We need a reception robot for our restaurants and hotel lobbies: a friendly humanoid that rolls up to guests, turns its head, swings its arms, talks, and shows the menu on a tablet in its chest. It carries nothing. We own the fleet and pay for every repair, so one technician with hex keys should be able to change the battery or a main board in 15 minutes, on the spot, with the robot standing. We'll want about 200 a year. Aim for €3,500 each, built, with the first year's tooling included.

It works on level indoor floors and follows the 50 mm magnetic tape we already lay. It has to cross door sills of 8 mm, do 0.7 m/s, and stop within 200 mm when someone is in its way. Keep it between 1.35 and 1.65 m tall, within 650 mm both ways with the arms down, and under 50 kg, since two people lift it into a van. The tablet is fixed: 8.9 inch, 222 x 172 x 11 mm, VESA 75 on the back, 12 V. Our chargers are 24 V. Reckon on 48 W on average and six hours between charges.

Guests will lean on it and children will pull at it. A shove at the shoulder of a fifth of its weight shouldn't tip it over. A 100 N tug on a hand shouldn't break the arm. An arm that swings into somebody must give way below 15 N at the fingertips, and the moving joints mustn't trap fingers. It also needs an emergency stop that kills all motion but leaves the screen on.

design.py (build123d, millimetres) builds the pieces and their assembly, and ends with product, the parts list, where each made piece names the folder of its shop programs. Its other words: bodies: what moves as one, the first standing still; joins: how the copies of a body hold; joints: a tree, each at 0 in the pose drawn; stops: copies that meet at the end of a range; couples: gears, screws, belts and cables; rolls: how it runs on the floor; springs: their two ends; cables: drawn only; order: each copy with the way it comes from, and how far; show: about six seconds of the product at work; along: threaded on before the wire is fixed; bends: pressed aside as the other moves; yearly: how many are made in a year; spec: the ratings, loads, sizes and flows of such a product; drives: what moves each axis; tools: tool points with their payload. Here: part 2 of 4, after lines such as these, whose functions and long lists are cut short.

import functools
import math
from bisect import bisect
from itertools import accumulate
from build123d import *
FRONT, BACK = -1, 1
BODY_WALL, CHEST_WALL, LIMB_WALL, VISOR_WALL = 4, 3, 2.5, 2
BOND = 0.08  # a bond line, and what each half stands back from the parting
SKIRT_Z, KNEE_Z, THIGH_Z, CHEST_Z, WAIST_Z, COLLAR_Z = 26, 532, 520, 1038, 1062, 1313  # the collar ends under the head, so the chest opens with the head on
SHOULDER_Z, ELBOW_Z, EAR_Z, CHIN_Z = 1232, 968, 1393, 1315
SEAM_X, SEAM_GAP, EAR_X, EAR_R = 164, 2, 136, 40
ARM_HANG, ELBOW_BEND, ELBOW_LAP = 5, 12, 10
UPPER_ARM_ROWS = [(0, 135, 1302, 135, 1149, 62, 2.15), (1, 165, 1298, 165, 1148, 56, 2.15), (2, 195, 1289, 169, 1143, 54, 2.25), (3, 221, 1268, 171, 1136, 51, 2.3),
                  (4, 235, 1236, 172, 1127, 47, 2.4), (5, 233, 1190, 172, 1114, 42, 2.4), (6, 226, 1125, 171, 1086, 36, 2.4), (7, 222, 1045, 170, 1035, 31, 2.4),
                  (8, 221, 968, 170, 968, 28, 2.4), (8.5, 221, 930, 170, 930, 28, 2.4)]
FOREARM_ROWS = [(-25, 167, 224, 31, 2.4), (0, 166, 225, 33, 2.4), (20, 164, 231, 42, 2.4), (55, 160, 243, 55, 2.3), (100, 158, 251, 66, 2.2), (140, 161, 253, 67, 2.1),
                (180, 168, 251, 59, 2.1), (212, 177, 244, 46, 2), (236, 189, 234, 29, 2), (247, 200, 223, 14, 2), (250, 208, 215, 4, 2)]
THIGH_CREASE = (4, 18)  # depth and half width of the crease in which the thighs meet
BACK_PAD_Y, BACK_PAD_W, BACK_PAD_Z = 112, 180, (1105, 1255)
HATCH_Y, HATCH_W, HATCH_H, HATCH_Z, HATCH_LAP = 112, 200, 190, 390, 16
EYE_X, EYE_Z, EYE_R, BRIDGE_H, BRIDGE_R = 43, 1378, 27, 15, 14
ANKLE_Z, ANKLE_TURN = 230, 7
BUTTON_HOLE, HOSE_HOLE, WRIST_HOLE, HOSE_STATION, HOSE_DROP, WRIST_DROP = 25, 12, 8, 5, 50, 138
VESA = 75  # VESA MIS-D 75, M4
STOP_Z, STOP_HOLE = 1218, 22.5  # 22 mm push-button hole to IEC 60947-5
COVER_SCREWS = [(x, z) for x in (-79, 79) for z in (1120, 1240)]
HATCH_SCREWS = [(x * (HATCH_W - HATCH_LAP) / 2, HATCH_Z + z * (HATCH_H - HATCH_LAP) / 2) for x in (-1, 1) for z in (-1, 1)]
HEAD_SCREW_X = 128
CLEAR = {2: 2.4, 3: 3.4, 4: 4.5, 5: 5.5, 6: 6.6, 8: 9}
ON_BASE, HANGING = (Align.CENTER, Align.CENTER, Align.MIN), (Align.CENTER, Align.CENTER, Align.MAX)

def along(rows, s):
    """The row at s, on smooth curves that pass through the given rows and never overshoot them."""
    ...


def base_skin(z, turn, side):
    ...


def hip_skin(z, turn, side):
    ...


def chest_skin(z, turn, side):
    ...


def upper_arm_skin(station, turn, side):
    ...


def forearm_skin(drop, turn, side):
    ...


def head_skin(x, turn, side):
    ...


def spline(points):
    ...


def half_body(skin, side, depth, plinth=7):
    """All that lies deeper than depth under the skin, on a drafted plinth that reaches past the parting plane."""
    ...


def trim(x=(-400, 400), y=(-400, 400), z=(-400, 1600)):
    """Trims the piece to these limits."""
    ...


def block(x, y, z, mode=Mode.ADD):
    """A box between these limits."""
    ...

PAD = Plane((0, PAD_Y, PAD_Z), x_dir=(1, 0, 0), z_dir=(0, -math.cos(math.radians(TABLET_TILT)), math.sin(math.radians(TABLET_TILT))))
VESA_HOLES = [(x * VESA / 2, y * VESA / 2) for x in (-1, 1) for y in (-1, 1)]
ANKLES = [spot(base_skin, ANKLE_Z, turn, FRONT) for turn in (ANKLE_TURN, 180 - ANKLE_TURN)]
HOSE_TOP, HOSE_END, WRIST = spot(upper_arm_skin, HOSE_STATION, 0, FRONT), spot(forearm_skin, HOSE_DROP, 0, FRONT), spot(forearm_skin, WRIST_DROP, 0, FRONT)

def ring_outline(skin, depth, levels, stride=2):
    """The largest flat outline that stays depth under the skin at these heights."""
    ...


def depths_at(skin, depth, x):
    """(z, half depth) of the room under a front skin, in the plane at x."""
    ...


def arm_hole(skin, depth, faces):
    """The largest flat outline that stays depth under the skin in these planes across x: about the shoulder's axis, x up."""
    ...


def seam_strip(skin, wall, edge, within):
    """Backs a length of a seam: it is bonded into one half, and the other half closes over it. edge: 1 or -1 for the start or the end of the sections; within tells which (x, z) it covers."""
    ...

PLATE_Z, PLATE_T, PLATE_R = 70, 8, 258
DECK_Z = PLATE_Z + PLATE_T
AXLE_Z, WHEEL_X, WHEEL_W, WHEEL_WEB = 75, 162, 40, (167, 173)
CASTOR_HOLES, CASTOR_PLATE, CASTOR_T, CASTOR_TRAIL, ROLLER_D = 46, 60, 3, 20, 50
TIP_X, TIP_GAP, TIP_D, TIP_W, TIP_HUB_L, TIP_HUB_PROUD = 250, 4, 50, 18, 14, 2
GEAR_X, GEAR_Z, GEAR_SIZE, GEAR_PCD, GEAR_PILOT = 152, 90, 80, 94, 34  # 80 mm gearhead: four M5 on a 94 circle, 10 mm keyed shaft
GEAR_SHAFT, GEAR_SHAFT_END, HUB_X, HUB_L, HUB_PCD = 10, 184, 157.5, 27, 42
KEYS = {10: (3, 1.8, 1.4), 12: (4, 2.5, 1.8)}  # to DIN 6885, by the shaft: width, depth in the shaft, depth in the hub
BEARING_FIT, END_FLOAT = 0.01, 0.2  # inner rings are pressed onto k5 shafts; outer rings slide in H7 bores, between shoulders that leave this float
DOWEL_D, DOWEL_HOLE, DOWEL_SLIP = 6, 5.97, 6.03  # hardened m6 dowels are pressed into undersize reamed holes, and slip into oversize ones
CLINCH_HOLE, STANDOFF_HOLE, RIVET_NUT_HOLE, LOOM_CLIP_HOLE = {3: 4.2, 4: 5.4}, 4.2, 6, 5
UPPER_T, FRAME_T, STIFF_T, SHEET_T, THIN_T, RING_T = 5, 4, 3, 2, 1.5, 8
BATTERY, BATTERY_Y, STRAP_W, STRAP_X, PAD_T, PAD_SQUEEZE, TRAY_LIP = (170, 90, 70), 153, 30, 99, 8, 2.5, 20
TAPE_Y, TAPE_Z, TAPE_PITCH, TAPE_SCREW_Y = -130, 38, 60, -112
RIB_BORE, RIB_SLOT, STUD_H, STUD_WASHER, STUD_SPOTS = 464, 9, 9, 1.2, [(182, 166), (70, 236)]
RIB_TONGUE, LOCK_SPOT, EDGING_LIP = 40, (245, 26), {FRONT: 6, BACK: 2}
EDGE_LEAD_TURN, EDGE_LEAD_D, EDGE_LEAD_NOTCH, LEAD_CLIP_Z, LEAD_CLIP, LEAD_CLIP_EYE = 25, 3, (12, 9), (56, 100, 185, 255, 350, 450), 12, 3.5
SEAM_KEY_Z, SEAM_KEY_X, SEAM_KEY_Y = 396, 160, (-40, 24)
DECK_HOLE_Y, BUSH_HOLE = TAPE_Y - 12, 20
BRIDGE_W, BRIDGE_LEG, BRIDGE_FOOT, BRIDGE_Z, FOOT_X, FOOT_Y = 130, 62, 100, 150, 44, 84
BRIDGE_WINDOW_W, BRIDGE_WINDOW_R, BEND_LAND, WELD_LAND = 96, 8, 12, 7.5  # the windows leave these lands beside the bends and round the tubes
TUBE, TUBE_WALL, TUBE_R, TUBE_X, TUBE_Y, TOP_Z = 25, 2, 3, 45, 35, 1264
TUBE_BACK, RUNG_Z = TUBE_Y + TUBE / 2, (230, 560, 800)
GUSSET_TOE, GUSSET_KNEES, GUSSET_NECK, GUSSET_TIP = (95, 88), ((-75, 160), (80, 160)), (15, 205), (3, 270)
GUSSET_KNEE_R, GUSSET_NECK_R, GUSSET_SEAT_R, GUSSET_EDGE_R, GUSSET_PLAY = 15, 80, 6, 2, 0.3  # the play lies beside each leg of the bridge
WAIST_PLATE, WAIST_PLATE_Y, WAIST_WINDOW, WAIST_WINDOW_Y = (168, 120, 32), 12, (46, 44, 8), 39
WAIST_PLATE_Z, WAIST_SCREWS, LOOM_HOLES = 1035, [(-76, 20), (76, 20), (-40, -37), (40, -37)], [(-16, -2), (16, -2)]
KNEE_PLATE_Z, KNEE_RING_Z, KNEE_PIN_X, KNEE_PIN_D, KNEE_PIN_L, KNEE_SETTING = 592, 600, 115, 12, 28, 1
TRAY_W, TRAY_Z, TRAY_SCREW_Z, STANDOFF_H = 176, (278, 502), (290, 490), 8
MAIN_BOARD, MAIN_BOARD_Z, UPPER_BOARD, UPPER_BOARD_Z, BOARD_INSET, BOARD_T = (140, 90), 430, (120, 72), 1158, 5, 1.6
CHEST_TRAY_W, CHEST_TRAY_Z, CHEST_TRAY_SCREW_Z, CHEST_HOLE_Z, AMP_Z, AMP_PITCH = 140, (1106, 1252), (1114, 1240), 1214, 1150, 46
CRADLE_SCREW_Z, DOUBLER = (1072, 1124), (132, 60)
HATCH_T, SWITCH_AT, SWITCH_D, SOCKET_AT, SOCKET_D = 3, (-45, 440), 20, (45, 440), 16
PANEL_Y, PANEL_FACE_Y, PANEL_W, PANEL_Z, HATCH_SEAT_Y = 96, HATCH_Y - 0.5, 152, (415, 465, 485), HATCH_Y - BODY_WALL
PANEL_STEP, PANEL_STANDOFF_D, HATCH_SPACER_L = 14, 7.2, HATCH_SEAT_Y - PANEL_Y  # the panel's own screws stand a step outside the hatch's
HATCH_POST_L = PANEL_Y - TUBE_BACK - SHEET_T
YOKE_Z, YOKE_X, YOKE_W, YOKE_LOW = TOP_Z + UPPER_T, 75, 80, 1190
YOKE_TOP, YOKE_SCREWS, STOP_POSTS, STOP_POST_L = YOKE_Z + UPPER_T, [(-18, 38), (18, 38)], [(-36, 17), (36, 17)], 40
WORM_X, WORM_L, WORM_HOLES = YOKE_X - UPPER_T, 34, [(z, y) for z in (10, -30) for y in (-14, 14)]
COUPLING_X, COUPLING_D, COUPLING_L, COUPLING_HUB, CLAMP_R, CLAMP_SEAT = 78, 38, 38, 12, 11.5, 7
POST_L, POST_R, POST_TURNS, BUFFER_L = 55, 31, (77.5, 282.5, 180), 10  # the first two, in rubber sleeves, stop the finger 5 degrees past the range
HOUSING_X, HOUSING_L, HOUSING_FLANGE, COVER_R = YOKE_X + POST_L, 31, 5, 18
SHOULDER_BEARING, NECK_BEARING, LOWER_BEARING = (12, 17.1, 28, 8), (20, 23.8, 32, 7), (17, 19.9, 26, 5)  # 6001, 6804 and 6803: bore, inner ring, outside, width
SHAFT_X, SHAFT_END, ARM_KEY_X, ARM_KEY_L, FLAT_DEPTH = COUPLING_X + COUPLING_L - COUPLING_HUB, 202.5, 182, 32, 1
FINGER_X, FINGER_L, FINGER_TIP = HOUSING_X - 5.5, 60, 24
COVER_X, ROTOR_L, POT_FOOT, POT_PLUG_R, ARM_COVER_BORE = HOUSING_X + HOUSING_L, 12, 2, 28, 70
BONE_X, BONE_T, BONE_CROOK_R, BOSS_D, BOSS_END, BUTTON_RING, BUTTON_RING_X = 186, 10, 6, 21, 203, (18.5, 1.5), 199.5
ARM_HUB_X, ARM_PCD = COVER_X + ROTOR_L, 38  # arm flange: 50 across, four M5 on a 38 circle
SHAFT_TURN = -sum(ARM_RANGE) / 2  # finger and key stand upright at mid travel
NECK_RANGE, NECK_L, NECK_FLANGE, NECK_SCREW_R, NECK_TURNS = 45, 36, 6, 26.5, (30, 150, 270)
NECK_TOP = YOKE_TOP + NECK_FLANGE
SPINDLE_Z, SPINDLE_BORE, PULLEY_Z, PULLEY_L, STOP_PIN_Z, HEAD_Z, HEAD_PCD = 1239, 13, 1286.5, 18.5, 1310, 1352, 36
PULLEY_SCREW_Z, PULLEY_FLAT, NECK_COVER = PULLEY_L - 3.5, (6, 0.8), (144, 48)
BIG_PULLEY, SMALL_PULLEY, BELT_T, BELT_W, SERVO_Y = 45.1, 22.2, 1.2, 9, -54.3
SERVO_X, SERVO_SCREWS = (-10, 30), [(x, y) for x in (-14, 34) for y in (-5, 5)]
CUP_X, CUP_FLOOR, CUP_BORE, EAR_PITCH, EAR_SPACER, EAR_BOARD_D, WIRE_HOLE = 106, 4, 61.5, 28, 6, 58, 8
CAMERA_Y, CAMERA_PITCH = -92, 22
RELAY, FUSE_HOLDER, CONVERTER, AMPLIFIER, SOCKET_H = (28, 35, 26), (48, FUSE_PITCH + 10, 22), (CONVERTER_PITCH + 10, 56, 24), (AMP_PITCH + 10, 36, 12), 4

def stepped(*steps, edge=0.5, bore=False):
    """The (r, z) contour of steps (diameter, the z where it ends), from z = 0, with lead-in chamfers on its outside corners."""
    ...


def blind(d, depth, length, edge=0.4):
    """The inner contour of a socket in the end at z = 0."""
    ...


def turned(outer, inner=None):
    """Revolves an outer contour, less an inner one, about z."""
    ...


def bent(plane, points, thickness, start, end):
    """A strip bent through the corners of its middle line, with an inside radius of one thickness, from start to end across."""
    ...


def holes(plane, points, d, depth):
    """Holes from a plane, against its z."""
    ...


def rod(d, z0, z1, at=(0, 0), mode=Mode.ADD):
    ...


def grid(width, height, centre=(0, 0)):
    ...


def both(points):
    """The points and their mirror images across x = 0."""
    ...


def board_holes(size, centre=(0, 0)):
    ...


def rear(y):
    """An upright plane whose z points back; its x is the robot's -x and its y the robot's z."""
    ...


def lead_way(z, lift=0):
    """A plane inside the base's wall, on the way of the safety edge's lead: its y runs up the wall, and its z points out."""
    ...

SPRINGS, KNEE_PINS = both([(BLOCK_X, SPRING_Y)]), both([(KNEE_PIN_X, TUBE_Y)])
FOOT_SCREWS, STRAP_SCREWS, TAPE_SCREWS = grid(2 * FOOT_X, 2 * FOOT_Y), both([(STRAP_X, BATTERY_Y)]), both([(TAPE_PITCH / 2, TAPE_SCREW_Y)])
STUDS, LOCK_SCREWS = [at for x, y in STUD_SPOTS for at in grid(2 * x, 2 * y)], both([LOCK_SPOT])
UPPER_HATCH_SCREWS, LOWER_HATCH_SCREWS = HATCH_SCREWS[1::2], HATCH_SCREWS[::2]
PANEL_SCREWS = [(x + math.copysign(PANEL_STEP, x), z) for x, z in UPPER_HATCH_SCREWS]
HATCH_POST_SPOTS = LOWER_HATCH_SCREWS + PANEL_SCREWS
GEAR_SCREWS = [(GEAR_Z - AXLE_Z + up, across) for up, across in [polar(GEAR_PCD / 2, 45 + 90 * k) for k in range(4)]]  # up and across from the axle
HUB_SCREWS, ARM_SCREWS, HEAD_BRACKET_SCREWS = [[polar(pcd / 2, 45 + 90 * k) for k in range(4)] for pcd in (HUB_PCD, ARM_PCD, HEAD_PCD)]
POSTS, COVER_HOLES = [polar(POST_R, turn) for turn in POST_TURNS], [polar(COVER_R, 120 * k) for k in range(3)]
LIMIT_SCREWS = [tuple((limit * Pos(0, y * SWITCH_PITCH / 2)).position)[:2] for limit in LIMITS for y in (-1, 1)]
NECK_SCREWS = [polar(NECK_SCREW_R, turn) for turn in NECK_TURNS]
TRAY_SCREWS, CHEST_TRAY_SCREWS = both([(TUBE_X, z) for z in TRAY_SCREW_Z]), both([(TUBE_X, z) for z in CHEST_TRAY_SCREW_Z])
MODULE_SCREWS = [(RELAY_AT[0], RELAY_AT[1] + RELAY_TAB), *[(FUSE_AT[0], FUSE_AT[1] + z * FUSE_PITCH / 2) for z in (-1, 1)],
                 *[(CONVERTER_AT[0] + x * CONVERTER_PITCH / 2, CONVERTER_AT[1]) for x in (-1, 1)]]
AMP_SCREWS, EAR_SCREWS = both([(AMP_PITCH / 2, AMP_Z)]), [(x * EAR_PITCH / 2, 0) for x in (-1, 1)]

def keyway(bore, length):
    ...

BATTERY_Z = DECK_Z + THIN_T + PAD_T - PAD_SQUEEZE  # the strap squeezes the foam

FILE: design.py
def make_battery_strap():
    t, side, top = THIN_T, BATTERY[0] / 2 + 0.5 + THIN_T / 2, BATTERY_Z + BATTERY[2] - DECK_Z - THIN_T / 2
    with BuildPart() as strap:
        bent(Plane.XZ, [(-STRAP_X - 8, t / 2), (-side, t / 2), (-side, top), (side, top), (side, t / 2), (STRAP_X + 8, t / 2)], t, -STRAP_W / 2, STRAP_W / 2)
        holes(Plane.XY.offset(t), both([(STRAP_X, 0)]), CLEAR[5], t)
    return strap.part


def make_sensor_bracket():
    """Of aluminium, to leave the tape's field alone; its slots set the sensor's height."""
    t = SHEET_T
    with BuildPart() as bracket:
        bent(Plane.YZ, [(TAPE_SCREW_Y + 10, PLATE_Z - t / 2), (TAPE_Y + t / 2, PLATE_Z - t / 2), (TAPE_Y + t / 2, TAPE_Z - 12)], t, -45, 45)
        holes(Plane.XY.offset(PLATE_Z), TAPE_SCREWS, CLEAR[4], t)
        with BuildSketch(rear(TAPE_Y)):
            with Locations(*both([(TAPE_PITCH / 2, TAPE_Z)])):
                SlotCenterToCenter(10, CLEAR[4], rotation=90)
        extrude(amount=t, mode=Mode.SUBTRACT)
    return bracket.part


def make_skirt_rib(side):
    """Bonded into one half of the base. Its slots slide under the heads of four studs, so the half comes off with the robot standing.
    The front rib ends in two tongues: they guide the back half, and are screwed down from above while that is off."""
    outline = ring_outline(base_skin, BODY_WALL + BOND, (DECK_Z, DECK_Z + RING_T))
    wall = outline.bounding_box().max.X
    with BuildPart() as rib:
        with BuildSketch(Plane.XY.offset(DECK_Z)) as plan:
            add(outline)
            if side == FRONT:
                half = [(400, -400), (400, 0), (wall - 0.5, 0), (wall - 7, RIB_TONGUE)]
                Polygon(*half, *[(-x, y) for x, y in half[::-1]], align=None, mode=Mode.INTERSECT)
            else:
                with Locations((0, RIB_TONGUE + 1)):
                    Rectangle(800, 400, align=(Align.CENTER, Align.MIN), mode=Mode.INTERSECT)
            Circle(RIB_BORE / 2, mode=Mode.SUBTRACT)
            with Locations(*[(x, y - side * 24) for x, y in STUDS if side * y > 0]):
                SlotCenterToCenter(50, RIB_SLOT, rotation=90, mode=Mode.SUBTRACT)
            fillet([v for v in plan.vertices() if abs(math.hypot(v.X, v.Y) - RIB_BORE / 2) < 0.01], 1.5)
            if side == FRONT:  # notch for the safety edge's lead, which the shell closes
                with Locations(tuple(lead_way(DECK_Z).origin)[:2]):
                    RectangleRounded(2 * EDGE_LEAD_NOTCH[1], EDGE_LEAD_NOTCH[0], 2, rotation=-EDGE_LEAD_TURN, mode=Mode.SUBTRACT)
        extrude(amount=RING_T, dir=(0, 0, 1))
        if side == FRONT:
            holes(Plane.XY.offset(DECK_Z + RING_T), LOCK_SCREWS, CLEAR[5], RING_T)
    return rib.part


def make_skirt_rib_front():
    return make_skirt_rib(FRONT)


def make_skirt_rib_back():
    return make_skirt_rib(BACK)


def make_seam_key():
    """Bonded inside the base's front half; the back half slides onto its nose, which keeps the seam flush."""
    outline = ring_outline(base_skin, BODY_WALL + BOND, (SEAM_KEY_Z, SEAM_KEY_Z + RING_T))
    wall, (heel, nose) = outline.bounding_box().max.X, SEAM_KEY_Y
    with BuildPart() as key:
        with BuildSketch():
            add(outline)
            Polygon((SEAM_KEY_X, heel), (wall + 5, heel), (wall + 5, 0), (wall - 5, nose), (SEAM_KEY_X, nose), align=None, mode=Mode.INTERSECT)
        extrude(amount=RING_T / 2, both=True)
    return key.part


def make_skirt_edging(side):
    """Rubber U-channel on the lower edge of one half of the skirt. In front its outer lip is a contact strip, which stands proud of the shell."""
    lips = [ring_outline(base_skin, depth, (SKIRT_Z + 4,)) for depth in (-EDGING_LIP[side], 0, BODY_WALL, BODY_WALL + 2)]
    with BuildPart() as edging:
        extrude(Pos(0, 0, SKIRT_Z - 6) * (lips[0] - lips[3]), 14, dir=(0, 0, 1))
        extrude(Pos(0, 0, SKIRT_Z) * (lips[1] - lips[2]), 8, dir=(0, 0, 1), mode=Mode.SUBTRACT)
        trim(y=(side * 0.3, side * 400))
    return edging.part


def make_ankle_boss_left():
    """A hollow dome that follows the shin, on a locating stem."""
    with BuildPart() as dome:
        with BuildSketch(Plane.XZ):
            with BuildLine():
                Spline((41, -8), (37, 4), (30, 14), (22, 19))
                Polyline((22, 19), (20, 19), (19, 22), (0, 22), (0, 17), (20, 17))
                Spline((20, 17), (28, 12), (34, 3), (37.5, -8))
                Line((37.5, -8), (41, -8))
            make_face()
        revolve(axis=Axis.Z)
    with BuildPart() as boss:
        add(ANKLES[0] * dome.part)
        add(half_body(base_skin, FRONT, -2 * BOND), mode=Mode.SUBTRACT)
        with BuildSketch(Plane.XZ):  # the base's back half slides in under the dome
            with BuildLine():
                rim = [(base_skin(z, 0, BACK)[0] + 1.4, z) for z in range(ANKLE_Z - 60, ANKLE_Z + 61, 10)]
                Spline(rim)
                Polyline(rim[0], (0, rim[0][1]), (0, rim[-1][1]), rim[-1])
            make_face()
        extrude(amount=40, dir=(0, 1, 0), mode=Mode.SUBTRACT)
        with Locations(ANKLES[0].offset(-8)):
            Cylinder(3.85, 26, align=ON_BASE)
    return boss.part


@functools.cache
def ankle_boss():
    return make_ankle_boss_left()


def make_ankle_boss_right():
    return mirror(ankle_boss(), Plane.YZ)


def make_hatch():
    """Comes off without a wire: the main switch and the charging socket stand out through its two round openings. Its slots vent the board bay."""
    with BuildPart() as hatch:
        with BuildSketch(rear(HATCH_Y)):
            with Locations((0, HATCH_Z)):
                RectangleRounded(HATCH_W, HATCH_H, 12)
            with Locations((0, HATCH_Z - 30)), GridLocations(64, 12, 2, 6):
                SlotOverall(50, 4, mode=Mode.SUBTRACT)
        extrude(amount=HATCH_T)
        for points, d in ((HATCH_SCREWS, CLEAR[4]), ([SWITCH_AT], 30), ([SOCKET_AT], 24)):
            holes(rear(HATCH_Y + HATCH_T), points, d, HATCH_T)
    return hatch.part


HATCH_POST = stepped((10, HATCH_POST_L))


def make_hatch_post():
    """Four of these stand on the board tray. The lower two carry spacers for the hatch's screws, which hold the base's back half too; the upper two carry the switch panel."""
    with BuildPart() as post:
        turned(HATCH_POST)
        holes(Plane.YX, [(0, 0)], 4, 11)
        holes(Plane.XY.offset(HATCH_POST_L), [(0, 0)], 4, 11)
    return post.part


def make_switch_panel():
    """A hat whose face lies right behind the hatch. Its feet are screwed to the two upper posts, and hold the standoffs for the hatch's upper screws."""
    t, (low, high, top) = SHEET_T, PANEL_Z
    half = [(PANEL_W / 2 - t / 2, PANEL_FACE_Y - t / 2), (PANEL_W / 2 - t / 2, PANEL_Y + t / 2), (HATCH_W / 2, PANEL_Y + t / 2)]
    with BuildPart() as panel:
        bent(Plane.XY, [(-x, y) for x, y in half[::-1]] + half, t, low, high)
        with BuildSketch(rear(PANEL_Y)) as feet:
            with Locations(*both([((HATCH_W - HATCH_LAP + PANEL_STEP) / 2, (low + top) / 2)])):
                Rectangle(HATCH_LAP + PANEL_STEP, top - low)
            fillet(feet.vertices().group_by(Axis.Y)[-1], 4)
        extrude(amount=t)
        holes(rear(PANEL_Y + t), PANEL_SCREWS, CLEAR[4], t)
        holes(rear(PANEL_Y + t), UPPER_HATCH_SCREWS, PANEL_STANDOFF_D, t)
        for at, d in ((SWITCH_AT, SWITCH_D), (SOCKET_AT, SOCKET_D)):
            holes(rear(PANEL_FACE_Y), [at], d + 0.4, t)
    return panel.part


# ---------------------------------------------------------------- column: MIG-welded from bridge, tubes, gussets, rungs, and the plates at knee, waist and top
def make_bridge():
    """Spans the gearmotors. Its edges are the flanges of the two gussets; between them it carries little, and has windows."""
    t = FRAME_T
    half = [(BRIDGE_LEG - t / 2, BRIDGE_Z - t / 2), (BRIDGE_LEG - t / 2, DECK_Z + t / 2), (BRIDGE_FOOT, DECK_Z + t / 2)]
    rim, between = 2 * t + BEND_LAND, 2 * (TUBE_X - WELD_LAND) - TUBE
    with BuildPart() as bridge:
        bent(Plane.YZ, [(-y, z) for y, z in half[::-1]] + half, t, -BRIDGE_W / 2, BRIDGE_W / 2)
        holes(Plane.XY.offset(DECK_Z + t), FOOT_SCREWS, CLEAR[8], t)
        with BuildSketch(Plane.XY.offset(BRIDGE_Z)) as window:  # ahead of the tubes and between them
            with Locations((0, rim - BRIDGE_LEG)):
                Rectangle(BRIDGE_WINDOW_W, BRIDGE_LEG - rim + TUBE_Y - TUBE / 2 - WELD_LAND, align=(Align.CENTER, Align.MIN))
                Rectangle(between, 2 * (BRIDGE_LEG - rim), align=(Align.CENTER, Align.MIN))
            with GridLocations(0, 2 * BRIDGE_FOOT, 1, 2):  # and between the screws of each foot
                Rectangle(between, 2 * (BRIDGE_FOOT - BRIDGE_LEG - t - BEND_LAND))
            fillet(window.vertices(), BRIDGE_WINDOW_R)
        extrude(amount=DECK_Z - BRIDGE_Z, mode=Mode.SUBTRACT)
        with BuildSketch(Plane.XZ):  # through both legs
            with Locations((0, (DECK_Z + BRIDGE_Z) / 2)):
                RectangleRounded(BRIDGE_WINDOW_W, BRIDGE_Z - DECK_Z - 2 * rim, BRIDGE_WINDOW_R)
        extrude(amount=BRIDGE_LEG, both=True, mode=Mode.SUBTRACT)
    return bridge.part


def make_column_gusset():
    """Straddles the bridge against a tube's outer wall, and takes the column's bending on edge down to the front and the rear foot screw.
    Its tip runs out on the middle of that wall, where bending fore and aft leaves the tube unstressed."""
    foot = DECK_Z + FRAME_T
    front, back = [[(way * GUSSET_TOE[0], foot), (way * GUSSET_TOE[0], GUSSET_TOE[1]), knee, *[(TUBE_Y + way * y, z) for y, z in (GUSSET_NECK, GUSSET_TIP)]]
                   for way, knee in zip((FRONT, BACK), GUSSET_KNEES)]
    with BuildPart() as gusset:
        with BuildSketch(Plane.YZ) as outline:
            Polygon(*back, *front[::-1], align=None)
            for *corners, radius in zip(front[1:], back[1:], (GUSSET_EDGE_R, GUSSET_KNEE_R, GUSSET_NECK_R, GUSSET_EDGE_R)):
                fillet([outline.vertices().sort_by_distance(corner)[0] for corner in corners], radius)
            with Locations((0, foot)):
                Rectangle(2 * (BRIDGE_LEG + GUSSET_PLAY), BRIDGE_Z - foot, align=(Align.CENTER, Align.MIN), mode=Mode.SUBTRACT)
            fillet([v for v in outline.vertices() if math.isclose(abs(v.X), BRIDGE_LEG + GUSSET_PLAY)], GUSSET_SEAT_R)  # clear of the bridge's bends
        extrude(amount=STIFF_T / 2, both=True)
    return gusset.part


def square_tube(length):
    with BuildSketch() as section:
        RectangleRounded(TUBE, TUBE, TUBE_R)
        RectangleRounded(TUBE - 2 * TUBE_WALL, TUBE - 2 * TUBE_WALL, TUBE_R - TUBE_WALL, mode=Mode.SUBTRACT)
    extrude(section.sketch, length)


def make_column_tube():
    with BuildPart() as tube:
        square_tube(TOP_Z - BRIDGE_Z)
        holes(rear(TUBE / 2), [(0, z - BRIDGE_Z) for z in TRAY_SCREW_Z + CHEST_TRAY_SCREW_Z], RIVET_NUT_HOLE, TUBE_WALL)
        holes(Plane.YZ.offset(TUBE / 2), [(0, z - BRIDGE_Z) for z in CRADLE_SCREW_Z], RIVET_NUT_HOLE, TUBE)
    return tube.part


RUNG_L = 2 * TUBE_X - TUBE


def make_rung():
    with BuildPart() as rung:
        square_tube(RUNG_L)
        holes(Plane.XZ.offset(TUBE / 2), [(0, RUNG_L / 2 + x) for x, _ in LOOM_HOLES], LOOM_CLIP_HOLE, TUBE_WALL)  # for the loom's clips; they vent it for welding
    return rung.part


def make_knee_plate():
    """Its wide holes let the two pins be set, so that the gap at the knee is even."""
    with BuildPart() as plate:
        with BuildSketch(Plane.XY.offset(KNEE_PLATE_Z)):
            with Locations((0, TUBE_Y)):
                RectangleRounded(2 * KNEE_PIN_X + 24, TUBE + 18, 12)
            with Locations(*both([(TUBE_X, TUBE_Y)])):
                RectangleRounded(TUBE + 0.3, TUBE + 0.3, TUBE_R, mode=Mode.SUBTRACT)
        extrude(amount=FRAME_T)
        holes(Plane.XY.offset(KNEE_PLATE_Z + FRAME_T), KNEE_PINS, 5 + 2 * KNEE_SETTING, FRAME_T)
    return plate.part


KNEE_PIN = [(KNEE_PIN_D / 2 - 0.5, 0), (KNEE_PIN_D / 2, 0.5), (KNEE_PIN_D / 2, KNEE_PIN_L - 12), (2, KNEE_PIN_L)]


def make_knee_pin():
    with BuildPart() as pin:
        turned(KNEE_PIN)
        holes(Plane.YX, [(0, 0)], 5, 11)
    return pin.part


def make_knee_ring():
    """Bonded into both halves of the hips. It passes over the waist plate and drops onto the two pins, which centre the hips in the base's rim."""
    outline = ring_outline(hip_skin, BODY_WALL + 2 * BOND, (KNEE_RING_Z, KNEE_RING_Z + RING_T), stride=1)
    with BuildPart() as ring:
        extrude(Pos(0, 0, KNEE_RING_Z) * outline, RING_T, dir=(0, 0, 1))
        with BuildSketch(Plane.XY.offset(KNEE_RING_Z)):
            with Locations((0, WAIST_PLATE_Y)):
                RectangleRounded(WAIST_PLATE[0] + 20, WAIST_PLATE[1] + 16, WAIST_PLATE[2])
            with Locations((0, hip_skin(KNEE_RING_Z, math.pi / 2, FRONT)[1])):  # clears the crease between the thighs
                RectangleRounded(2 * THIGH_CREASE[1] + 16, 28, 4)
        extrude(amount=RING_T, mode=Mode.SUBTRACT)
        holes(Plane.XY.offset(KNEE_RING_Z + RING_T), KNEE_PINS, KNEE_PIN_D + 0.5, RING_T)
    return ring.part


def make_waist_plate():
    with BuildPart() as plate:
        with BuildSketch(Plane.XY.offset(WAIST_PLATE_Z)):
            with Locations((0, WAIST_PLATE_Y)):
                RectangleRounded(*WAIST_PLATE)
            with Locations((0, WAIST_WINDOW_Y)):  # takes weight off the top
                RectangleRounded(*WAIST_WINDOW, mode=Mode.SUBTRACT)
            with Locations(*both([(TUBE_X, TUBE_Y)])):
                RectangleRounded(TUBE + 0.3, TUBE + 0.3, TUBE_R, mode=Mode.SUBTRACT)
        extrude(amount=UPPER_T)
        holes(Plane.XY.offset(WAIST_PLATE_Z + UPPER_T), WAIST_SCREWS, 5, UPPER_T)
        holes(Plane.XY.offset(WAIST_PLATE_Z + UPPER_T), LOOM_HOLES, BUSH_HOLE, UPPER_T)
    return plate.part


def make_top_plate():
    with BuildPart() as plate:
        with BuildSketch(Plane.XY.offset(TOP_Z)) as outline:
            Rectangle(128, 56, align=(Align.CENTER, Align.MIN))
            Circle(25, mode=Mode.SUBTRACT)
            fillet(outline.vertices(), 4)
        extrude(amount=UPPER_T)
        holes(Plane.XY.offset(YOKE_Z), YOKE_SCREWS + STOP_POSTS, 5, UPPER_T)
    return plate.part


WAIST_RING_Z = WAIST_PLATE_Z + UPPER_T


def make_waist_ring():
    """Bonded into both halves of the hips, which hang on it."""
    outline = ring_outline(hip_skin, BODY_WALL + BOND, (WAIST_RING_Z, WAIST_RING_Z + RING_T))
    with BuildPart() as ring:
        extrude(Pos(0, 0, WAIST_RING_Z) * outline, RING_T, dir=(0, 0, 1))
        with BuildSketch(Plane.XY.offset(WAIST_RING_Z)):
            with Locations((0, 17)):
                RectangleRounded(134, 84, 6)
        extrude(amount=RING_T, mode=Mode.SUBTRACT)
        holes(Plane.XY.offset(WAIST_RING_Z + RING_T), WAIST_SCREWS, CLEAR[5], RING_T)
    return ring.part


def make_board_tray():
    with BuildPart() as tray:
        with BuildSketch(rear(TUBE_BACK)):
            with Locations((0, sum(TRAY_Z) / 2)):
                RectangleRounded(TRAY_W, TRAY_Z[1] - TRAY_Z[0], 8)
            for x, z in (LOWER_HATCH_SCREWS[1], PANEL_SCREWS[1]):  # ears for the posts
                with Locations((0, z)):
                    RectangleRounded(2 * x + 18, 18, 4)
        extrude(amount=SHEET_T)
        for points, d in ((TRAY_SCREWS + HATCH_POST_SPOTS, CLEAR[4]), (board_holes(MAIN_BOARD, (0, MAIN_BOARD_Z)), STANDOFF_HOLE), (MODULE_SCREWS, CLINCH_HOLE[4])):
            holes(rear(TUBE_BACK + SHEET_T), points, d, SHEET_T)
    return tray.part


COVER_Y = BACK_PAD_Y - CHEST_WALL


def make_chest_tray():
    """Carries the upper board and the amplifier; the chest's back is screwed to its wings."""
    t = THIN_T
    half = [(CHEST_TRAY_W / 2 - t / 2, TUBE_BACK + t / 2), (CHEST_TRAY_W / 2 - t / 2, COVER_Y - t / 2), (BACK_PAD_W / 2 - 2, COVER_Y - t / 2)]
    with BuildPart() as tray:
        bent(Plane.XY, [(-x, y) for x, y in half[::-1]] + half, t, *CHEST_TRAY_Z)
        for points, d in ((CHEST_TRAY_SCREWS, CLEAR[4]), (board_holes(UPPER_BOARD, (0, UPPER_BOARD_Z)), STANDOFF_HOLE), (AMP_SCREWS, CLINCH_HOLE[3]),
                          ([(0, CHEST_HOLE_Z)], BUSH_HOLE)):
            holes(rear(TUBE_BACK + t), points, d, t)
        holes(rear(COVER_Y), COVER_SCREWS, CLINCH_HOLE[4], t)
    return tray.part


DOUBLER_Y = COVER_Y - BOND - STIFF_T

def make_stop_doubler():
    """Bonded inside the chest's back, it carries a blow on the stop button out to the tray's wings."""
    with BuildPart() as doubler:
        with BuildSketch(rear(DOUBLER_Y)):
            with Locations((0, STOP_Z)):
                RectangleRounded(*DOUBLER, 6)
                Circle(STOP_HOLE / 2, mode=Mode.SUBTRACT)
        extrude(amount=STIFF_T)
    return doubler.part


def make_tablet_bracket_left():
    """Takes two of the tablet's screws, with the chest's front between, and reaches back to the column."""
    t, side, half = SHEET_T, TUBE_X + TUBE / 2, VESA / 2 + 11
    seat = PAD.offset(-CHEST_WALL)
    across = Plane(seat.origin, x_dir=(1, 0, 0), z_dir=seat.y_dir)
    edge = [tuple(seat.from_local_coords((0, up, -deep)))[1:] for up, deep in ((-half, 16), (half, 16))]
    low, high = CRADLE_SCREW_Z[0] - 8, CRADLE_SCREW_Z[1] + 8
    with BuildPart() as bracket:
        bent(across, [(VESA / 2 - 12, t / 2), (side + t / 2, t / 2), (side + t / 2, 16)], t, -half, half)
        with BuildSketch(Plane.YZ.offset(side)) as cheek:
            Polygon(edge[0], (-20, low), (TUBE_Y + 10, low), (TUBE_Y + 10, high), (-30, high), edge[1], align=None)
            fillet([v for v in cheek.vertices() if v.X > -50], 6)
        extrude(amount=t, dir=(1, 0, 0))
        holes(seat, [at for at in VESA_HOLES if at[0] > 0], CLEAR[4], t)
        holes(Plane.YZ.offset(side + t), [(TUBE_Y, z) for z in CRADLE_SCREW_Z], CLEAR[4], t)
    return bracket.part


def make_tablet_bracket_right():
    return mirror(make_tablet_bracket_left(), Plane.YZ)


# ---------------------------------------------------------------- strips behind the seams
def make_hip_strip():
    return seam_strip(hip_skin, BODY_WALL, 1, lambda x, z: KNEE_RING_Z + RING_T + 4 < z < WAIST_RING_Z - 4)


def make_flank_strip():
    return seam_strip(chest_skin, CHEST_WALL, 1, lambda x, z: WAIST_Z + 6 < z < SHOULDER_Z and x < COVER_X - 4)


def make_shoulder_strip():
    return seam_strip(chest_skin, CHEST_WALL, 1, lambda x, z: SHOULDER_Z < z and NECK_COVER[0] / 2 + 4 < x < COVER_X - 4)


def make_crown_strip():
    return seam_strip(head_skin, LIMB_WALL, 1, lambda x, z: abs(x) < CUP_X - 8)


def make_outer_arm_strip():
    return seam_strip(upper_arm_skin, LIMB_WALL, 1, lambda x, z: ELBOW_Z < z < HOSE_TOP.origin.Z - HOSE_HOLE)


def make_inner_arm_strip():
    return seam_strip(upper_arm_skin, LIMB_WALL, -1, lambda x, z: ELBOW_Z < z < UPPER_ARM_ROWS[5][4])


def make_outer_hand_strip():
    return seam_strip(forearm_skin, LIMB_WALL, 1, lambda x, z: WRIST_DROP + WRIST_HOLE < -z < FOREARM_ROWS[-3][0] - 10)


def make_inner_hand_strip():
    return seam_strip(forearm_skin, LIMB_WALL, -1, lambda x, z: 3 * ELBOW_LAP < -z < FOREARM_ROWS[-3][0] - 10)


# ---------------------------------------------------------------- shoulders and arms
def make_yoke():
    """The shoulder beam: a worm gearmotor on each leg, the neck and its servo on top."""
    t, leg = UPPER_T, YOKE_X - UPPER_T / 2
    with BuildPart() as yoke:
        bent(Plane.XZ, [(-leg, YOKE_LOW), (-leg, YOKE_Z + t / 2), (leg, YOKE_Z + t / 2), (leg, YOKE_LOW)], t, -YOKE_W / 2, YOKE_W / 2)
        with BuildSketch(Plane.XY.offset(YOKE_Z)):
            with Locations((0, -9)):
                RectangleRounded(100, 130, 10)
        extrude(amount=t)
        top = Plane.XY.offset(YOKE_TOP)
        with BuildSketch(top):
            with Locations((sum(SERVO_X) / 2, SERVO_Y)):
                RectangleRounded(SERVO_X[1] - SERVO_X[0] + 0.6, 22.6, 1)  # the servo slides in it to tension the belt
        extrude(amount=-t, mode=Mode.SUBTRACT)
        for points, d in (([(0, 0)], 40.3), (YOKE_SCREWS + STOP_POSTS, CLEAR[5]), (NECK_SCREWS, 4), ([(x, SERVO_Y + y) for x, y in SERVO_SCREWS], 3)):
            holes(top, points, d, t)
        for way in (1, -1):
            for points, d in (([(0, 0)], 12.3), (WORM_HOLES, CLEAR[4]), (POSTS, 5)):
                holes(Plane((way * YOKE_X, 0, SHOULDER_Z), x_dir=(0, 0, 1), z_dir=(way, 0, 0)), points, d, t)
    return yoke.part


def ring_groove(ring, middle):
    """The groove of an O-ring (bore, cord) in a spigot: diameter, from, to."""
    half = round(0.67 * ring[1], 1)
    return ring[0] + 0.2, middle - half, middle + half


def groove(d, low, high):
    with BuildSketch(Plane.XZ) as section:
        with Locations((d / 2, low)):
            Rectangle(3, high - low, align=Align.MIN)
    revolve(section.sketch, Axis.Z, mode=Mode.SUBTRACT)


ARM_D, ARM_SEAT = SHOULDER_BEARING[0], SHOULDER_BEARING[3] + END_FLOAT / 2
SHOULDER_HOUSING = (stepped((76, HOUSING_FLANGE), (44, HOUSING_L)),
                    stepped((SHOULDER_BEARING[2], ARM_SEAT), (SHOULDER_BEARING[2] - 3, HOUSING_L - ARM_SEAT), (SHOULDER_BEARING[2], HOUSING_L), bore=True))
SHOULDER_SHAFT = stepped((ARM_D - 0.02, COUPLING_HUB + 1), (20, HOUSING_X - SHAFT_X - 1), (16, HOUSING_X - SHAFT_X), (ARM_D + BEARING_FIT, COVER_X - SHAFT_X),
                         (ARM_D - 0.02, SHAFT_END - SHAFT_X), edge=0.4)
FLAT_L = COUPLING_HUB + 0.5
BEARING_SPACER = stepped((16, HOUSING_L - 2 * SHOULDER_BEARING[3]), edge=0.3), stepped((ARM_D + 0.2, HOUSING_L - 2 * SHOULDER_BEARING[3]), edge=0.3, bore=True)
ARM_HUB = stepped((50, BONE_X - ARM_HUB_X), (BOSS_D, BOSS_END - ARM_HUB_X)), stepped((ARM_D, BOSS_END - ARM_HUB_X), bore=True)
BUTTON_X, BUTTON_GROOVE = BONE_X + BONE_T, ring_groove(BUTTON_RING, BUTTON_RING_X - ARM_HUB_X)
BUTTON_HEAD = UPPER_ARM_ROWS[4][1] + 0.5 - BUTTON_X
SHOULDER_BUTTON = [(11.8, 0), (12.3, 0.5), (12.3, BUTTON_HEAD), (16, BUTTON_HEAD), (16, BUTTON_HEAD + 3), (13, BUTTON_HEAD + 6), (10, BUTTON_HEAD + 6), (9, BUTTON_HEAD + 8.5)]
BUTTON_SOCKET, WRIST_STEM = blind(BUTTON_GROOVE[0] + 1.6 * BUTTON_RING[1], 19, SHOULDER_BUTTON[-1][1]), 5  # the bore squeezes the O-ring by 20%
WRIST_BUTTON = [(3.4, 0), (3.9, 0.5), (3.9, WRIST_STEM), (11, WRIST_STEM), (11, WRIST_STEM + 1.5), (8, WRIST_STEM + 5), (6, WRIST_STEM + 7)]


def make_shoulder_housing():
    with BuildPart() as housing:
        turned(*SHOULDER_HOUSING)
        flange = Plane.XY.offset(HOUSING_FLANGE)
        holes(flange, POSTS, CLEAR[5], HOUSING_FLANGE)
        holes(flange, LIMIT_SCREWS, 2, HOUSING_FLANGE)
        holes(Plane.XY.offset(HOUSING_L), COVER_HOLES, 3, 7)
    return housing.part


def make_shoulder_shaft():
    """The arm and the potentiometer are keyed to it, and the slip coupling drives its flat. The finger through its collar works the limit switches with one end
    and meets the buffers with the other, so angle, limits and stops stay true to the arm when the coupling slips."""
    with BuildPart() as shaft:
        turned(SHOULDER_SHAFT)
        holes(Plane.XY.offset(SHAFT_END - SHAFT_X), [(0, 0)], 5, 12)
        holes(Plane.ZY.offset(10), [(FINGER_X - SHAFT_X, 0)], DOWEL_HOLE, 20)
        block((ARM_D / 2 - FLAT_DEPTH, ARM_D), (-ARM_D, ARM_D), (0, FLAT_L), Mode.SUBTRACT)
        with BuildSketch(Plane.YZ.offset(ARM_D / 2 - KEYS[ARM_D][1])):  # keyseat to DIN 6885
            with Locations((0, ARM_KEY_X - SHAFT_X)):
                SlotOverall(ARM_KEY_L, KEYS[ARM_D][0], rotation=90)
        extrude(amount=3, mode=Mode.SUBTRACT)
    return shaft.part


def make_bearing_spacer():
    with BuildPart() as spacer:
        turned(*BEARING_SPACER)
    return spacer.part


def make_arm_hub():
    with BuildPart() as hub:
        turned(*ARM_HUB)
        groove(*BUTTON_GROOVE)
        keyway(ARM_D, BOSS_END - ARM_HUB_X)
        holes(Plane.XY.offset(BONE_X - ARM_HUB_X), ARM_SCREWS, 5, BONE_X - ARM_HUB_X)
    return hub.part


def make_shoulder_cover():
    """Closes the chest's arm hole, flush with its rim, and lines up both halves of the chest; x is up, about the shoulder's axis."""
    outline = arm_hole(chest_skin, CHEST_WALL + 0.5, (COVER_X, SEAM_X))
    with BuildPart() as cover:
        extrude(outline, STIFF_T, dir=(0, 0, 1))
        for points, d in (([(0, 0)], 25), (COVER_HOLES, CLEAR[3]), ([(-POT_PLUG_R, 0)], 13)):
            holes(Plane.XY.offset(STIFF_T), points, d, STIFF_T)
    return cover.part


def make_arm_cover():
    """Bonded flush into the upper arm's mouth. It turns flat over the shoulder cover, so that no opening shows to a finger at any angle."""
    outline = arm_hole(upper_arm_skin, LIMB_WALL + 2 * BOND, (SEAM_X + SEAM_GAP, SEAM_X + SEAM_GAP + STIFF_T))
    with BuildPart() as cover:
        extrude(outline, STIFF_T, dir=(0, 0, 1))
        holes(Plane.XY.offset(STIFF_T), [(0, 0)], ARM_COVER_BORE, STIFF_T)
    return cover.part


ELBOW = Pos(0, ELBOW_Z - SHOULDER_Z) * Rot(0, 0, -ELBOW_BEND)
BONE_SECTIONS = (0, BONE_T / 2, BONE_T)
BONE_HOLES = [tuple(Vector(at).rotate(Axis.Z, SHAFT_TURN - ARM_HANG))[:2] for at in ARM_SCREWS]


def bone_outline(deep):
    """The bone's outline so deep under its inner face, a bond line inside the shells. It only widens outward, so it is cut from one side."""
    def edge(skin, levels):
        runs = [depths_at(skin, LIMB_WALL + 2 * BOND, BONE_X + x) for x in BONE_SECTIONS if x >= deep]
        return [(min(along(run, z)[0] for run in runs), z) for z in levels]

    upper, lower = edge(upper_arm_skin, range(ELBOW_Z - ELBOW_LAP - 6, SHOULDER_Z + 41, 10)), edge(forearm_skin, range(-170, -29, 10))
    with BuildSketch() as outline:
        with BuildLine():
            ends, crooks = [], []
            for side in (FRONT, BACK):
                arm, hand = [Vector(side * d, z - SHOULDER_Z) for d, z in upper], [(ELBOW * Pos(side * d, z)).position for d, z in lower]
                add([spline(arm), spline(hand)]), Line(arm[0], hand[-1])
                ends.append((arm[-1], hand[0])), crooks.append(arm[0])
            for a, b in zip(*ends):
                Line(a, b)
        make_face()
        fillet([outline.vertices().sort_by_distance(crook)[0] for crook in crooks], BONE_CROOK_R)
    return outline.sketch


def bone_windows():
    """The seat on the hub's boss, and two windows that lighten the bone."""
    with BuildSketch() as windows:
        Circle(BOSS_D / 2 + 0.2)
        with Locations((0, -150)):
            SlotOverall(180, 22, rotation=90)
        with Locations(ELBOW * Pos(0, -105)):
            Circle(42)
    return windows.sketch


def make_arm_bone_left():
    """A rib from shoulder to wrist, in the plane of y and z, about the shoulder's axis. Its edges are bevelled to all four shells, and bonded over their whole width."""
    with BuildPart() as bone:
        loft([Plane.YZ.offset(deep - BONE_T / 2) * bone_outline(deep) for deep in BONE_SECTIONS])
        extrude(Plane.YZ * bone_windows(), BONE_T, both=True, mode=Mode.SUBTRACT)
        holes(Plane.YZ.offset(BONE_T / 2), BONE_HOLES, CLEAR[5], BONE_T)
    return bone.part


def make_arm_bone_right():
    return mirror(make_arm_bone_left(), Plane.YZ)


def make_shoulder_button():
    """Pushed over an O-ring on the arm's hub, it hides the arm's screw."""
    with BuildPart() as button:
        turned(SHOULDER_BUTTON, BUTTON_SOCKET)
    return button.part


def make_wrist_button():
    with BuildPart() as button:
        turned(WRIST_BUTTON)
    return button.part


# ---------------------------------------------------------------- neck and head
NECK_D, CLIP_Z, CLIP_T, CLIP_PLAY = NECK_BEARING[0], NECK_TOP - NECK_L, 1, 0.1
NECK_HOUSING = (stepped((40, NECK_L - NECK_FLANGE), (64, NECK_L)),
                stepped((LOWER_BEARING[2], LOWER_BEARING[3] + END_FLOAT), (LOWER_BEARING[2] - 2, 22), (NECK_BEARING[2] - 3, NECK_L - NECK_BEARING[3]), (NECK_BEARING[2], NECK_L), bore=True))
# The spindle steps down, so the upper bearing slides freely up to its seat, and each bearing is pressed by its inner ring only.
SPINDLE = (stepped((LOWER_BEARING[0] + BEARING_FIT, CLIP_Z + LOWER_BEARING[3] - SPINDLE_Z), (NECK_D - 0.08, NECK_TOP - NECK_BEARING[3] - 1 - SPINDLE_Z),
                   (NECK_D + BEARING_FIT, PULLEY_Z + PULLEY_L - SPINDLE_Z), (30, HEAD_Z - 6 - SPINDLE_Z), (46, HEAD_Z - SPINDLE_Z)),
           stepped((SPINDLE_BORE, HEAD_Z - SPINDLE_Z), bore=True))
FLAT_Z = PULLEY_Z + PULLEY_SCREW_Z - SPINDLE_Z
CLIP_GROOVE = (16.2, CLIP_Z - CLIP_PLAY - SPINDLE_Z - CLIP_T - 0.1, CLIP_Z - CLIP_PLAY - SPINDLE_Z)  # to DIN 471: diameter, from, to
NECK_SPACER = stepped((23.6, PULLEY_Z - NECK_TOP), edge=0.3), stepped((NECK_D + 0.2, PULLEY_Z - NECK_TOP), edge=0.3, bore=True)
CUP_L, LENS_SPIGOT, LENS_R, LENS_RIM, LENS_RISE = EAR_X + 0.2 - CUP_X, 6, 38, 2, 8
LENS_RING = (58, 2)
LENS_GROOVE = ring_groove(LENS_RING, LENS_SPIGOT / 2)
EAR_CUP = stepped((2 * (EAR_R - LIMB_WALL - BOND), CUP_L)), [(WIRE_HOLE / 2 + 0.5, 0), (WIRE_HOLE / 2, 0.5), (WIRE_HOLE / 2, CUP_FLOOR), (CUP_BORE / 2, CUP_FLOOR),
                                                            (CUP_BORE / 2, CUP_L - 0.5), (CUP_BORE / 2 + 0.5, CUP_L)]
EAR_LENS = [(CUP_BORE / 2 - 0.55, 0), (CUP_BORE / 2 - 0.05, 0.5), (CUP_BORE / 2 - 0.05, LENS_SPIGOT), (LENS_R, LENS_SPIGOT), (LENS_R, LENS_SPIGOT + LENS_RIM)]
LENS_CROWN = (LENS_R ** 2 + LENS_RISE ** 2) / (2 * LENS_RISE)


def make_neck_housing():
    with BuildPart() as housing:
        turned(*NECK_HOUSING)
        holes(Plane.XY.offset(NECK_L), NECK_SCREWS, CLEAR[4], NECK_FLANGE)
    return housing.part


def make_neck_spindle():
    """Hollow, for the head's wires. Its flat clocks the pulley, and its pin meets the stop posts 7 degrees past the range."""
    with BuildPart() as spindle:
        turned(*SPINDLE)
        groove(*CLIP_GROOVE)
        block((NECK_D / 2 - PULLEY_FLAT[1], NECK_D), (-NECK_D, NECK_D), (FLAT_Z - PULLEY_FLAT[0] / 2, FLAT_Z + PULLEY_FLAT[0] / 2), Mode.SUBTRACT)
        holes(Plane.XY.offset(HEAD_Z - SPINDLE_Z), HEAD_BRACKET_SCREWS, 4, 6)
        holes(rear(15), [(0, STOP_PIN_Z - SPINDLE_Z)], DOWEL_HOLE, 15)
    return spindle.part


def make_neck_spacer():
    with BuildPart() as spacer:
        turned(*NECK_SPACER)
    return spacer.part


def make_neck_cover():
    """Stands on the stop posts, up inside the head's rim, and keeps fingers from the belt. The chest's halves slide in under it."""
    with BuildPart() as cover:
        rod(NECK_COVER[0], 0, SHEET_T)
        holes(Plane.XY.offset(SHEET_T), [(0, 0)], NECK_COVER[1], SHEET_T)
        holes(Plane.XY.offset(SHEET_T), STOP_POSTS, CLEAR[5], SHEET_T)
    return cover.part


def make_head_bracket():
    """Reaches from ear to ear; its tongue holds the camera."""
    t, leg, floor = STIFF_T, CUP_X - STIFF_T / 2, HEAD_Z + STIFF_T / 2
    with BuildPart() as bracket:
        bent(Plane.XZ, [(-leg, EAR_Z + 22), (-leg, floor), (leg, floor), (leg, EAR_Z + 22)], t, -22, 22)
        bent(Plane.YZ, [(CAMERA_Y + t / 2, EYE_Z + 18), (CAMERA_Y + t / 2, floor), (0, floor)], t, -18, 18)
        holes(Plane.XY.offset(HEAD_Z + t), [(0, 0)], SPINDLE_BORE + 2, t)
        holes(Plane.XY.offset(HEAD_Z + t), HEAD_BRACKET_SCREWS, CLEAR[4], t)
        holes(rear(CAMERA_Y + t), both([(CAMERA_PITCH / 2, EYE_Z)]), CLEAR[3], t)
        holes(rear(CAMERA_Y + t), [(0, EYE_Z)], WIRE_HOLE + 5, t)
        for way in (1, -1):
            ear = Plane((way * CUP_X, 0, EAR_Z), x_dir=(0, 0, 1), z_dir=(way, 0, 0))
            holes(ear, EAR_SCREWS, CLINCH_HOLE[3], t)
            holes(ear, [(0, 0)], WIRE_HOLE + 6, t)
    return bracket.part


def make_ear_cup():
    """Houses the lamp board; the two halves of the head close round it."""
    with BuildPart() as cup:
        turned(*EAR_CUP)
        holes(Plane.XY.offset(CUP_FLOOR), EAR_SCREWS, CLEAR[3], CUP_FLOOR)
        holes(rear(EAR_R), [(0, HEAD_SCREW_X - CUP_X)], 2.3, 2 * EAR_R)
    return cup.part


def make_ear_lens():
    """Pushed into the cup on an O-ring, it comes out for the lamp board."""
    with BuildPart() as lens:
        with BuildSketch(Plane.XZ):
            with BuildLine():
                crown = (0, LENS_SPIGOT + LENS_RIM + LENS_RISE)
                Polyline(crown, (0, 0), *EAR_LENS)
                RadiusArc(EAR_LENS[-1], crown, -LENS_CROWN)
            make_face()
        revolve(axis=Axis.Z)
        groove(*LENS_GROOVE)
    return lens.part


# ---------------------------------------------------------------- circuit boards, bare
def rectangular_board(size):
    with BuildPart() as board:
        with BuildSketch():
            RectangleRounded(*size, 3)
        extrude(amount=BOARD_T)
        holes(Plane.XY.offset(BOARD_T), board_holes(size), 3.2, BOARD_T)
    return board.part


def make_chassis_board():
    return rectangular_board(MAIN_BOARD)


def make_upper_board():
    return rectangular_board(UPPER_BOARD)


def make_ear_board():
    with BuildPart() as board:
        rod(EAR_BOARD_D, 0, BOARD_T)
        holes(Plane.XY.offset(BOARD_T), EAR_SCREWS, 3.2, BOARD_T)
        holes(Plane.XY.offset(BOARD_T), [(0, 0)], WIRE_HOLE, BOARD_T)
    return board.part


# ---------------------------------------------------------------- bought parts
HEADS = {"ISO4762": {3: (5.5, 3), 4: (7, 4), 5: (8.5, 5), 6: (10, 6), 8: (13, 8)}, "ISO7380": {3: (5.7, 1.65), 4: (7.6, 2.2), 5: (9.5, 2.75), 6: (10.5, 3.3), 8: (14, 4.4)},
         "ISO7045": {2: (4, 1.6), 3: (5.6, 2.4)}, "TAPPING": {2.9: (5.5, 2.4)}}


def hexagon(flats, z0, z1, mode=Mode.ADD):
    with BuildSketch(Plane.XY.offset(z0)) as section:
        RegularPolygon(flats / 2, 6, major_radius=False)
    extrude(section.sketch, z1 - z0, mode=mode)


def make_screw(name):
    """By its name in the standard, such as ISO4762 M4x12."""
    standard, size = name.split()
    d, length = [float(v) for v in size.lstrip("M").split("x")]
    with BuildPart() as screw:
        if standard == "ISO4026":
            turned([(0.38 * d, -length), (d / 2, 0.12 * d - length), (d / 2, 0)])
            hexagon(d / 2, -d / 2, 0, Mode.SUBTRACT)
        else:
            head, high = HEADS[standard][d]
            crown = [(head / 2, 0.9 * high), (0.45 * head, high)] if standard == "ISO4762" else [(head / 2, 0.15 * high), (0.42 * head, 0.6 * high), (0.3 * head, high)]
            turned([(0.38 * d, -length), (d / 2, 0.12 * d - length), (d / 2, 0), (head / 2, 0), *crown])
            hexagon(0.45 * head, 0.45 * high, high, Mode.SUBTRACT)
    return screw.part


def make_sleeve(bore, outside, length, start=0):
    """A washer, spacer, insert or ring."""
    with BuildPart() as sleeve:
        turned([(outside / 2, start), (outside / 2, start + length)], [(bore / 2, start), (bore / 2, start + length)])
    return sleeve.part


def make_collar(bore, shank, length, flange, thickness):
    """A flanged bush: the flange stands on z = 0, the shank points down."""
    with BuildPart() as collar:
        turned([(shank / 2, -length), (shank / 2, 0), (flange / 2, 0), (flange / 2, thickness)], [(bore / 2, -length), (bore / 2, thickness)])
    return collar.part


def make_clinch_nut(d):
    return make_collar(d, CLINCH_HOLE[d], 0.9, *{3: (6.3, 1.5), 4: (7.9, 2)}[d])


def make_nut(d, flats, high, nylon=0):
    with BuildPart() as nut:
        hexagon(flats, 0, high)
        rod(0.9 * flats, 0, high + nylon)
        rod(d, 0, high + nylon, mode=Mode.SUBTRACT)
    return nut.part


def make_dowel(d, length):
    with BuildPart() as dowel:
        turned(stepped((d, length), edge=0.4))
    return dowel.part


def make_o_ring(bore, cord):
    with BuildPart() as ring:
        Torus((bore + cord) / 2, cord / 2)
    return ring.part


def make_hex_spacer(length):
    with BuildPart() as spacer:
        hexagon(7, 0, length)
        rod(4, -8, 0)
        rod(4, length - 7, length, mode=Mode.SUBTRACT)
    return spacer.part


def make_housing_post():
    """Its stud goes into the yoke, so it stands by itself before the housing comes."""
    with BuildPart() as post:
        hexagon(10, 0, 8)
        rod(10, 0, POST_L)
        rod(5, -UPPER_T, 0)
        rod(5, POST_L - 10, POST_L, mode=Mode.SUBTRACT)
    return post.part


def make_loom_clip():
    """About its ring; its split stem points back, and its barb catches behind a rung's wall."""
    foot = TUBE_Y - TUBE / 2 - LOOM_HOLES[0][1]
    with BuildPart() as clip:
        rod(19, -4, 4)
        block((-2.4, 2.4), (0, foot), (-4, 4))
        rod(16, -4, 4, mode=Mode.SUBTRACT)
        with Locations(rear(foot)):
            Cylinder(LOOM_CLIP_HOLE / 2 - 0.1, TUBE_WALL + 0.1, align=ON_BASE)
        with Locations(rear(foot + TUBE_WALL + 0.1)):
            Cone(LOOM_CLIP_HOLE / 2 + 0.4, LOOM_CLIP_HOLE / 2 - 0.7, 4, align=ON_BASE)
        block((-0.9, 0.9), (foot - 11, foot + 8), (-4, 4), Mode.SUBTRACT)
    return clip.part


def make_lead_clip():
    """Stands on its adhesive foot; the lead runs along y, and is pressed in through the slit."""
    with BuildPart() as clip:
        rod(LEAD_CLIP, 0, 1.2)
        block((-3, 3), (-4, 4), (0, LEAD_CLIP_EYE + 2.5))
        holes(rear(4), [(0, LEAD_CLIP_EYE)], EDGE_LEAD_D, 8)
        block((-1, 1), (-4, 4), (LEAD_CLIP_EYE, LEAD_CLIP_EYE + 3), Mode.SUBTRACT)
    return clip.part


def make_key(shaft, length):
    with BuildPart() as key:
        with BuildSketch(Plane.YZ):
            SlotOverall(length, KEYS[shaft][0], rotation=90)
        extrude(amount=KEYS[shaft][0])
    return key.part


def make_inner_ring(bearing):
    return make_sleeve(bearing[0], bearing[1], bearing[3])


def make_outer_ring(bearing):
    return make_sleeve(bearing[1] + 0.6, bearing[2], bearing[3])


def make_circlip():
    with BuildPart() as clip:
        add(make_sleeve(CLIP_GROOVE[0], LOWER_BEARING[1], CLIP_T))
        block((0, 15), (-1.5, 1.5), (0, CLIP_T), Mode.SUBTRACT)
    return clip.part


def make_gearmotor():
    """About the axle, z outward from the gearhead's face, x up: gearhead, motor, encoder cap and plug."""
    centre = (GEAR_Z - AXLE_Z, 0)
    with BuildPart() as motor:
        with BuildSketch():
            with Locations(centre):
                RectangleRounded(GEAR_SIZE, GEAR_SIZE, 7)
        extrude(amount=-46)
        with BuildSketch(Plane.XY.offset(-46)) as case:
            with Locations(centre):
                Rectangle(GEAR_SIZE - 2, GEAR_SIZE - 2)
            chamfer(case.vertices(), 14)
        extrude(amount=-62)
        rod(50, -108, -128, centre)
        rod(GEAR_PILOT, 0, 3)
        block((centre[0] + 8, centre[0] + 22), (-50, 50), (-74, -54))
        rod(15.2, -12, 3, mode=Mode.SUBTRACT)
        holes(Plane.XY, GEAR_SCREWS, 5, 10)
    return motor.part


WHEEL_KEY_Z, WHEEL_KEY_L = 18, 20


def make_gearmotor_shaft():
    end = GEAR_SHAFT_END - GEAR_X
    with BuildPart() as shaft:
        turned([(7.5, -11.9), (7.5, HUB_X - GEAR_X), (GEAR_SHAFT / 2, HUB_X - GEAR_X), (GEAR_SHAFT / 2, end - 0.5), (GEAR_SHAFT / 2 - 0.5, end)])
        holes(Plane.XY.offset(end), [(0, 0)], 4, 12)
        add(Pos(GEAR_SHAFT / 2 - KEYS[GEAR_SHAFT][1], 0, WHEEL_KEY_Z) * make_key(GEAR_SHAFT, WHEEL_KEY_L), mode=Mode.SUBTRACT)
    return shaft.part


def make_wheel():
    web = [x - WHEEL_X for x in WHEEL_WEB]
    with BuildPart() as wheel:
        with BuildSketch(Plane.XZ) as section:
            Polygon((12, web[0]), (50, web[0]), (52, 0), (AXLE_Z, 0), (AXLE_Z, WHEEL_W), (54, WHEEL_W), (50, web[1]), (12, web[1]), align=None)
            fillet(section.vertices().group_by(Axis.X)[-1], 7)
        revolve(axis=Axis.Z)
        holes(Plane.XY.offset(web[1]), HUB_SCREWS, CLEAR[5], web[1])
    return wheel.part


def make_castor_plate():
    with BuildPart() as plate:
        with BuildSketch(Plane.XY.offset(PLATE_Z - CASTOR_T)):
            RectangleRounded(CASTOR_PLATE, CASTOR_PLATE, 6)
        extrude(amount=CASTOR_T)
        turned([(8, 53), (8, 55.9), (5, 55.9), (5, 61.1), (20, 61.1), (20, PLATE_Z - CASTOR_T)])
        holes(Plane.XY.offset(PLATE_Z), grid(CASTOR_HOLES, CASTOR_HOLES), CLEAR[6], CASTOR_T)
    return plate.part


def make_castor_fork():
    with BuildPart() as fork:
        add(make_sleeve(10.1, 40, 5, 56))
        for x in (-14, 11):
            with BuildSketch(Plane.YZ.offset(x)):
                Polygon((-13, 57), (CASTOR_TRAIL - 7, 22), (CASTOR_TRAIL + 7, 25), (14, 57), align=None)
                with Locations((CASTOR_TRAIL, ROLLER_D / 2)):
                    Circle(8)
            extrude(amount=3, dir=(1, 0, 0))
        with Locations((0, CASTOR_TRAIL, ROLLER_D / 2)):
            Cylinder(3, 32, rotation=(0, 90, 0))
    return fork.part


def make_castor_roller():
    with BuildPart() as roller:
        with Locations((0, CASTOR_TRAIL, ROLLER_D / 2)):
            Cylinder(ROLLER_D / 2, 21.8, rotation=(0, 90, 0))
            fillet(roller.edges().filter_by(GeomType.CIRCLE), 4)
            Cylinder(3.05, 22, rotation=(0, 90, 0), mode=Mode.SUBTRACT)
    return roller.part


def make_tip_roller():
    """Its outer face is sunk for the bolt's head."""
    with BuildPart() as roller:
        rod(TIP_D, TIP_HUB_PROUD, TIP_HUB_PROUD + TIP_W)
        fillet(roller.edges().filter_by(GeomType.CIRCLE), 2)
        rod(14.1, 0, TIP_HUB_L, mode=Mode.SUBTRACT)
        rod(22, TIP_HUB_L - 0.5, TIP_HUB_PROUD + TIP_W, mode=Mode.SUBTRACT)
    return roller.part


def make_battery():
    with BuildPart() as pack:
        Box(*BATTERY, align=ON_BASE)
        fillet(pack.edges(), 4)
        block((40, 62), (-40, -24), (BATTERY[2], BATTERY[2] + 8))
    return pack.part


def make_module(size, screws, foot=3, screw=4):
    """A potted or cased electrical unit on a foot plate with screw holes, and a keyed socket on its top."""
    with BuildPart() as module:
        Box(*size, align=ON_BASE)
        fillet(module.edges().filter_by(Axis.Z), 2)
        with Locations(*screws):
            Box(10, 10, foot, align=ON_BASE)
        with Locations(*[(x, y, foot) for x, y in screws]):
            Box(11, 11, size[2], align=ON_BASE, mode=Mode.SUBTRACT)
        holes(Plane.XY.offset(foot), screws, CLEAR[screw], foot)
        with Locations((0, 0, size[2])):
            Box(0.6 * size[0], 0.4 * size[1], SOCKET_H, align=ON_BASE)
    return module.part


def make_tape_sensor():
    with BuildPart() as sensor:
        Box(140, 26, 17, align=HANGING)
        fillet(sensor.edges().filter_by(Axis.Z), 3)
        holes(Plane.XY, both([(TAPE_PITCH / 2, 0)]), 4, 8)
    return sensor.part
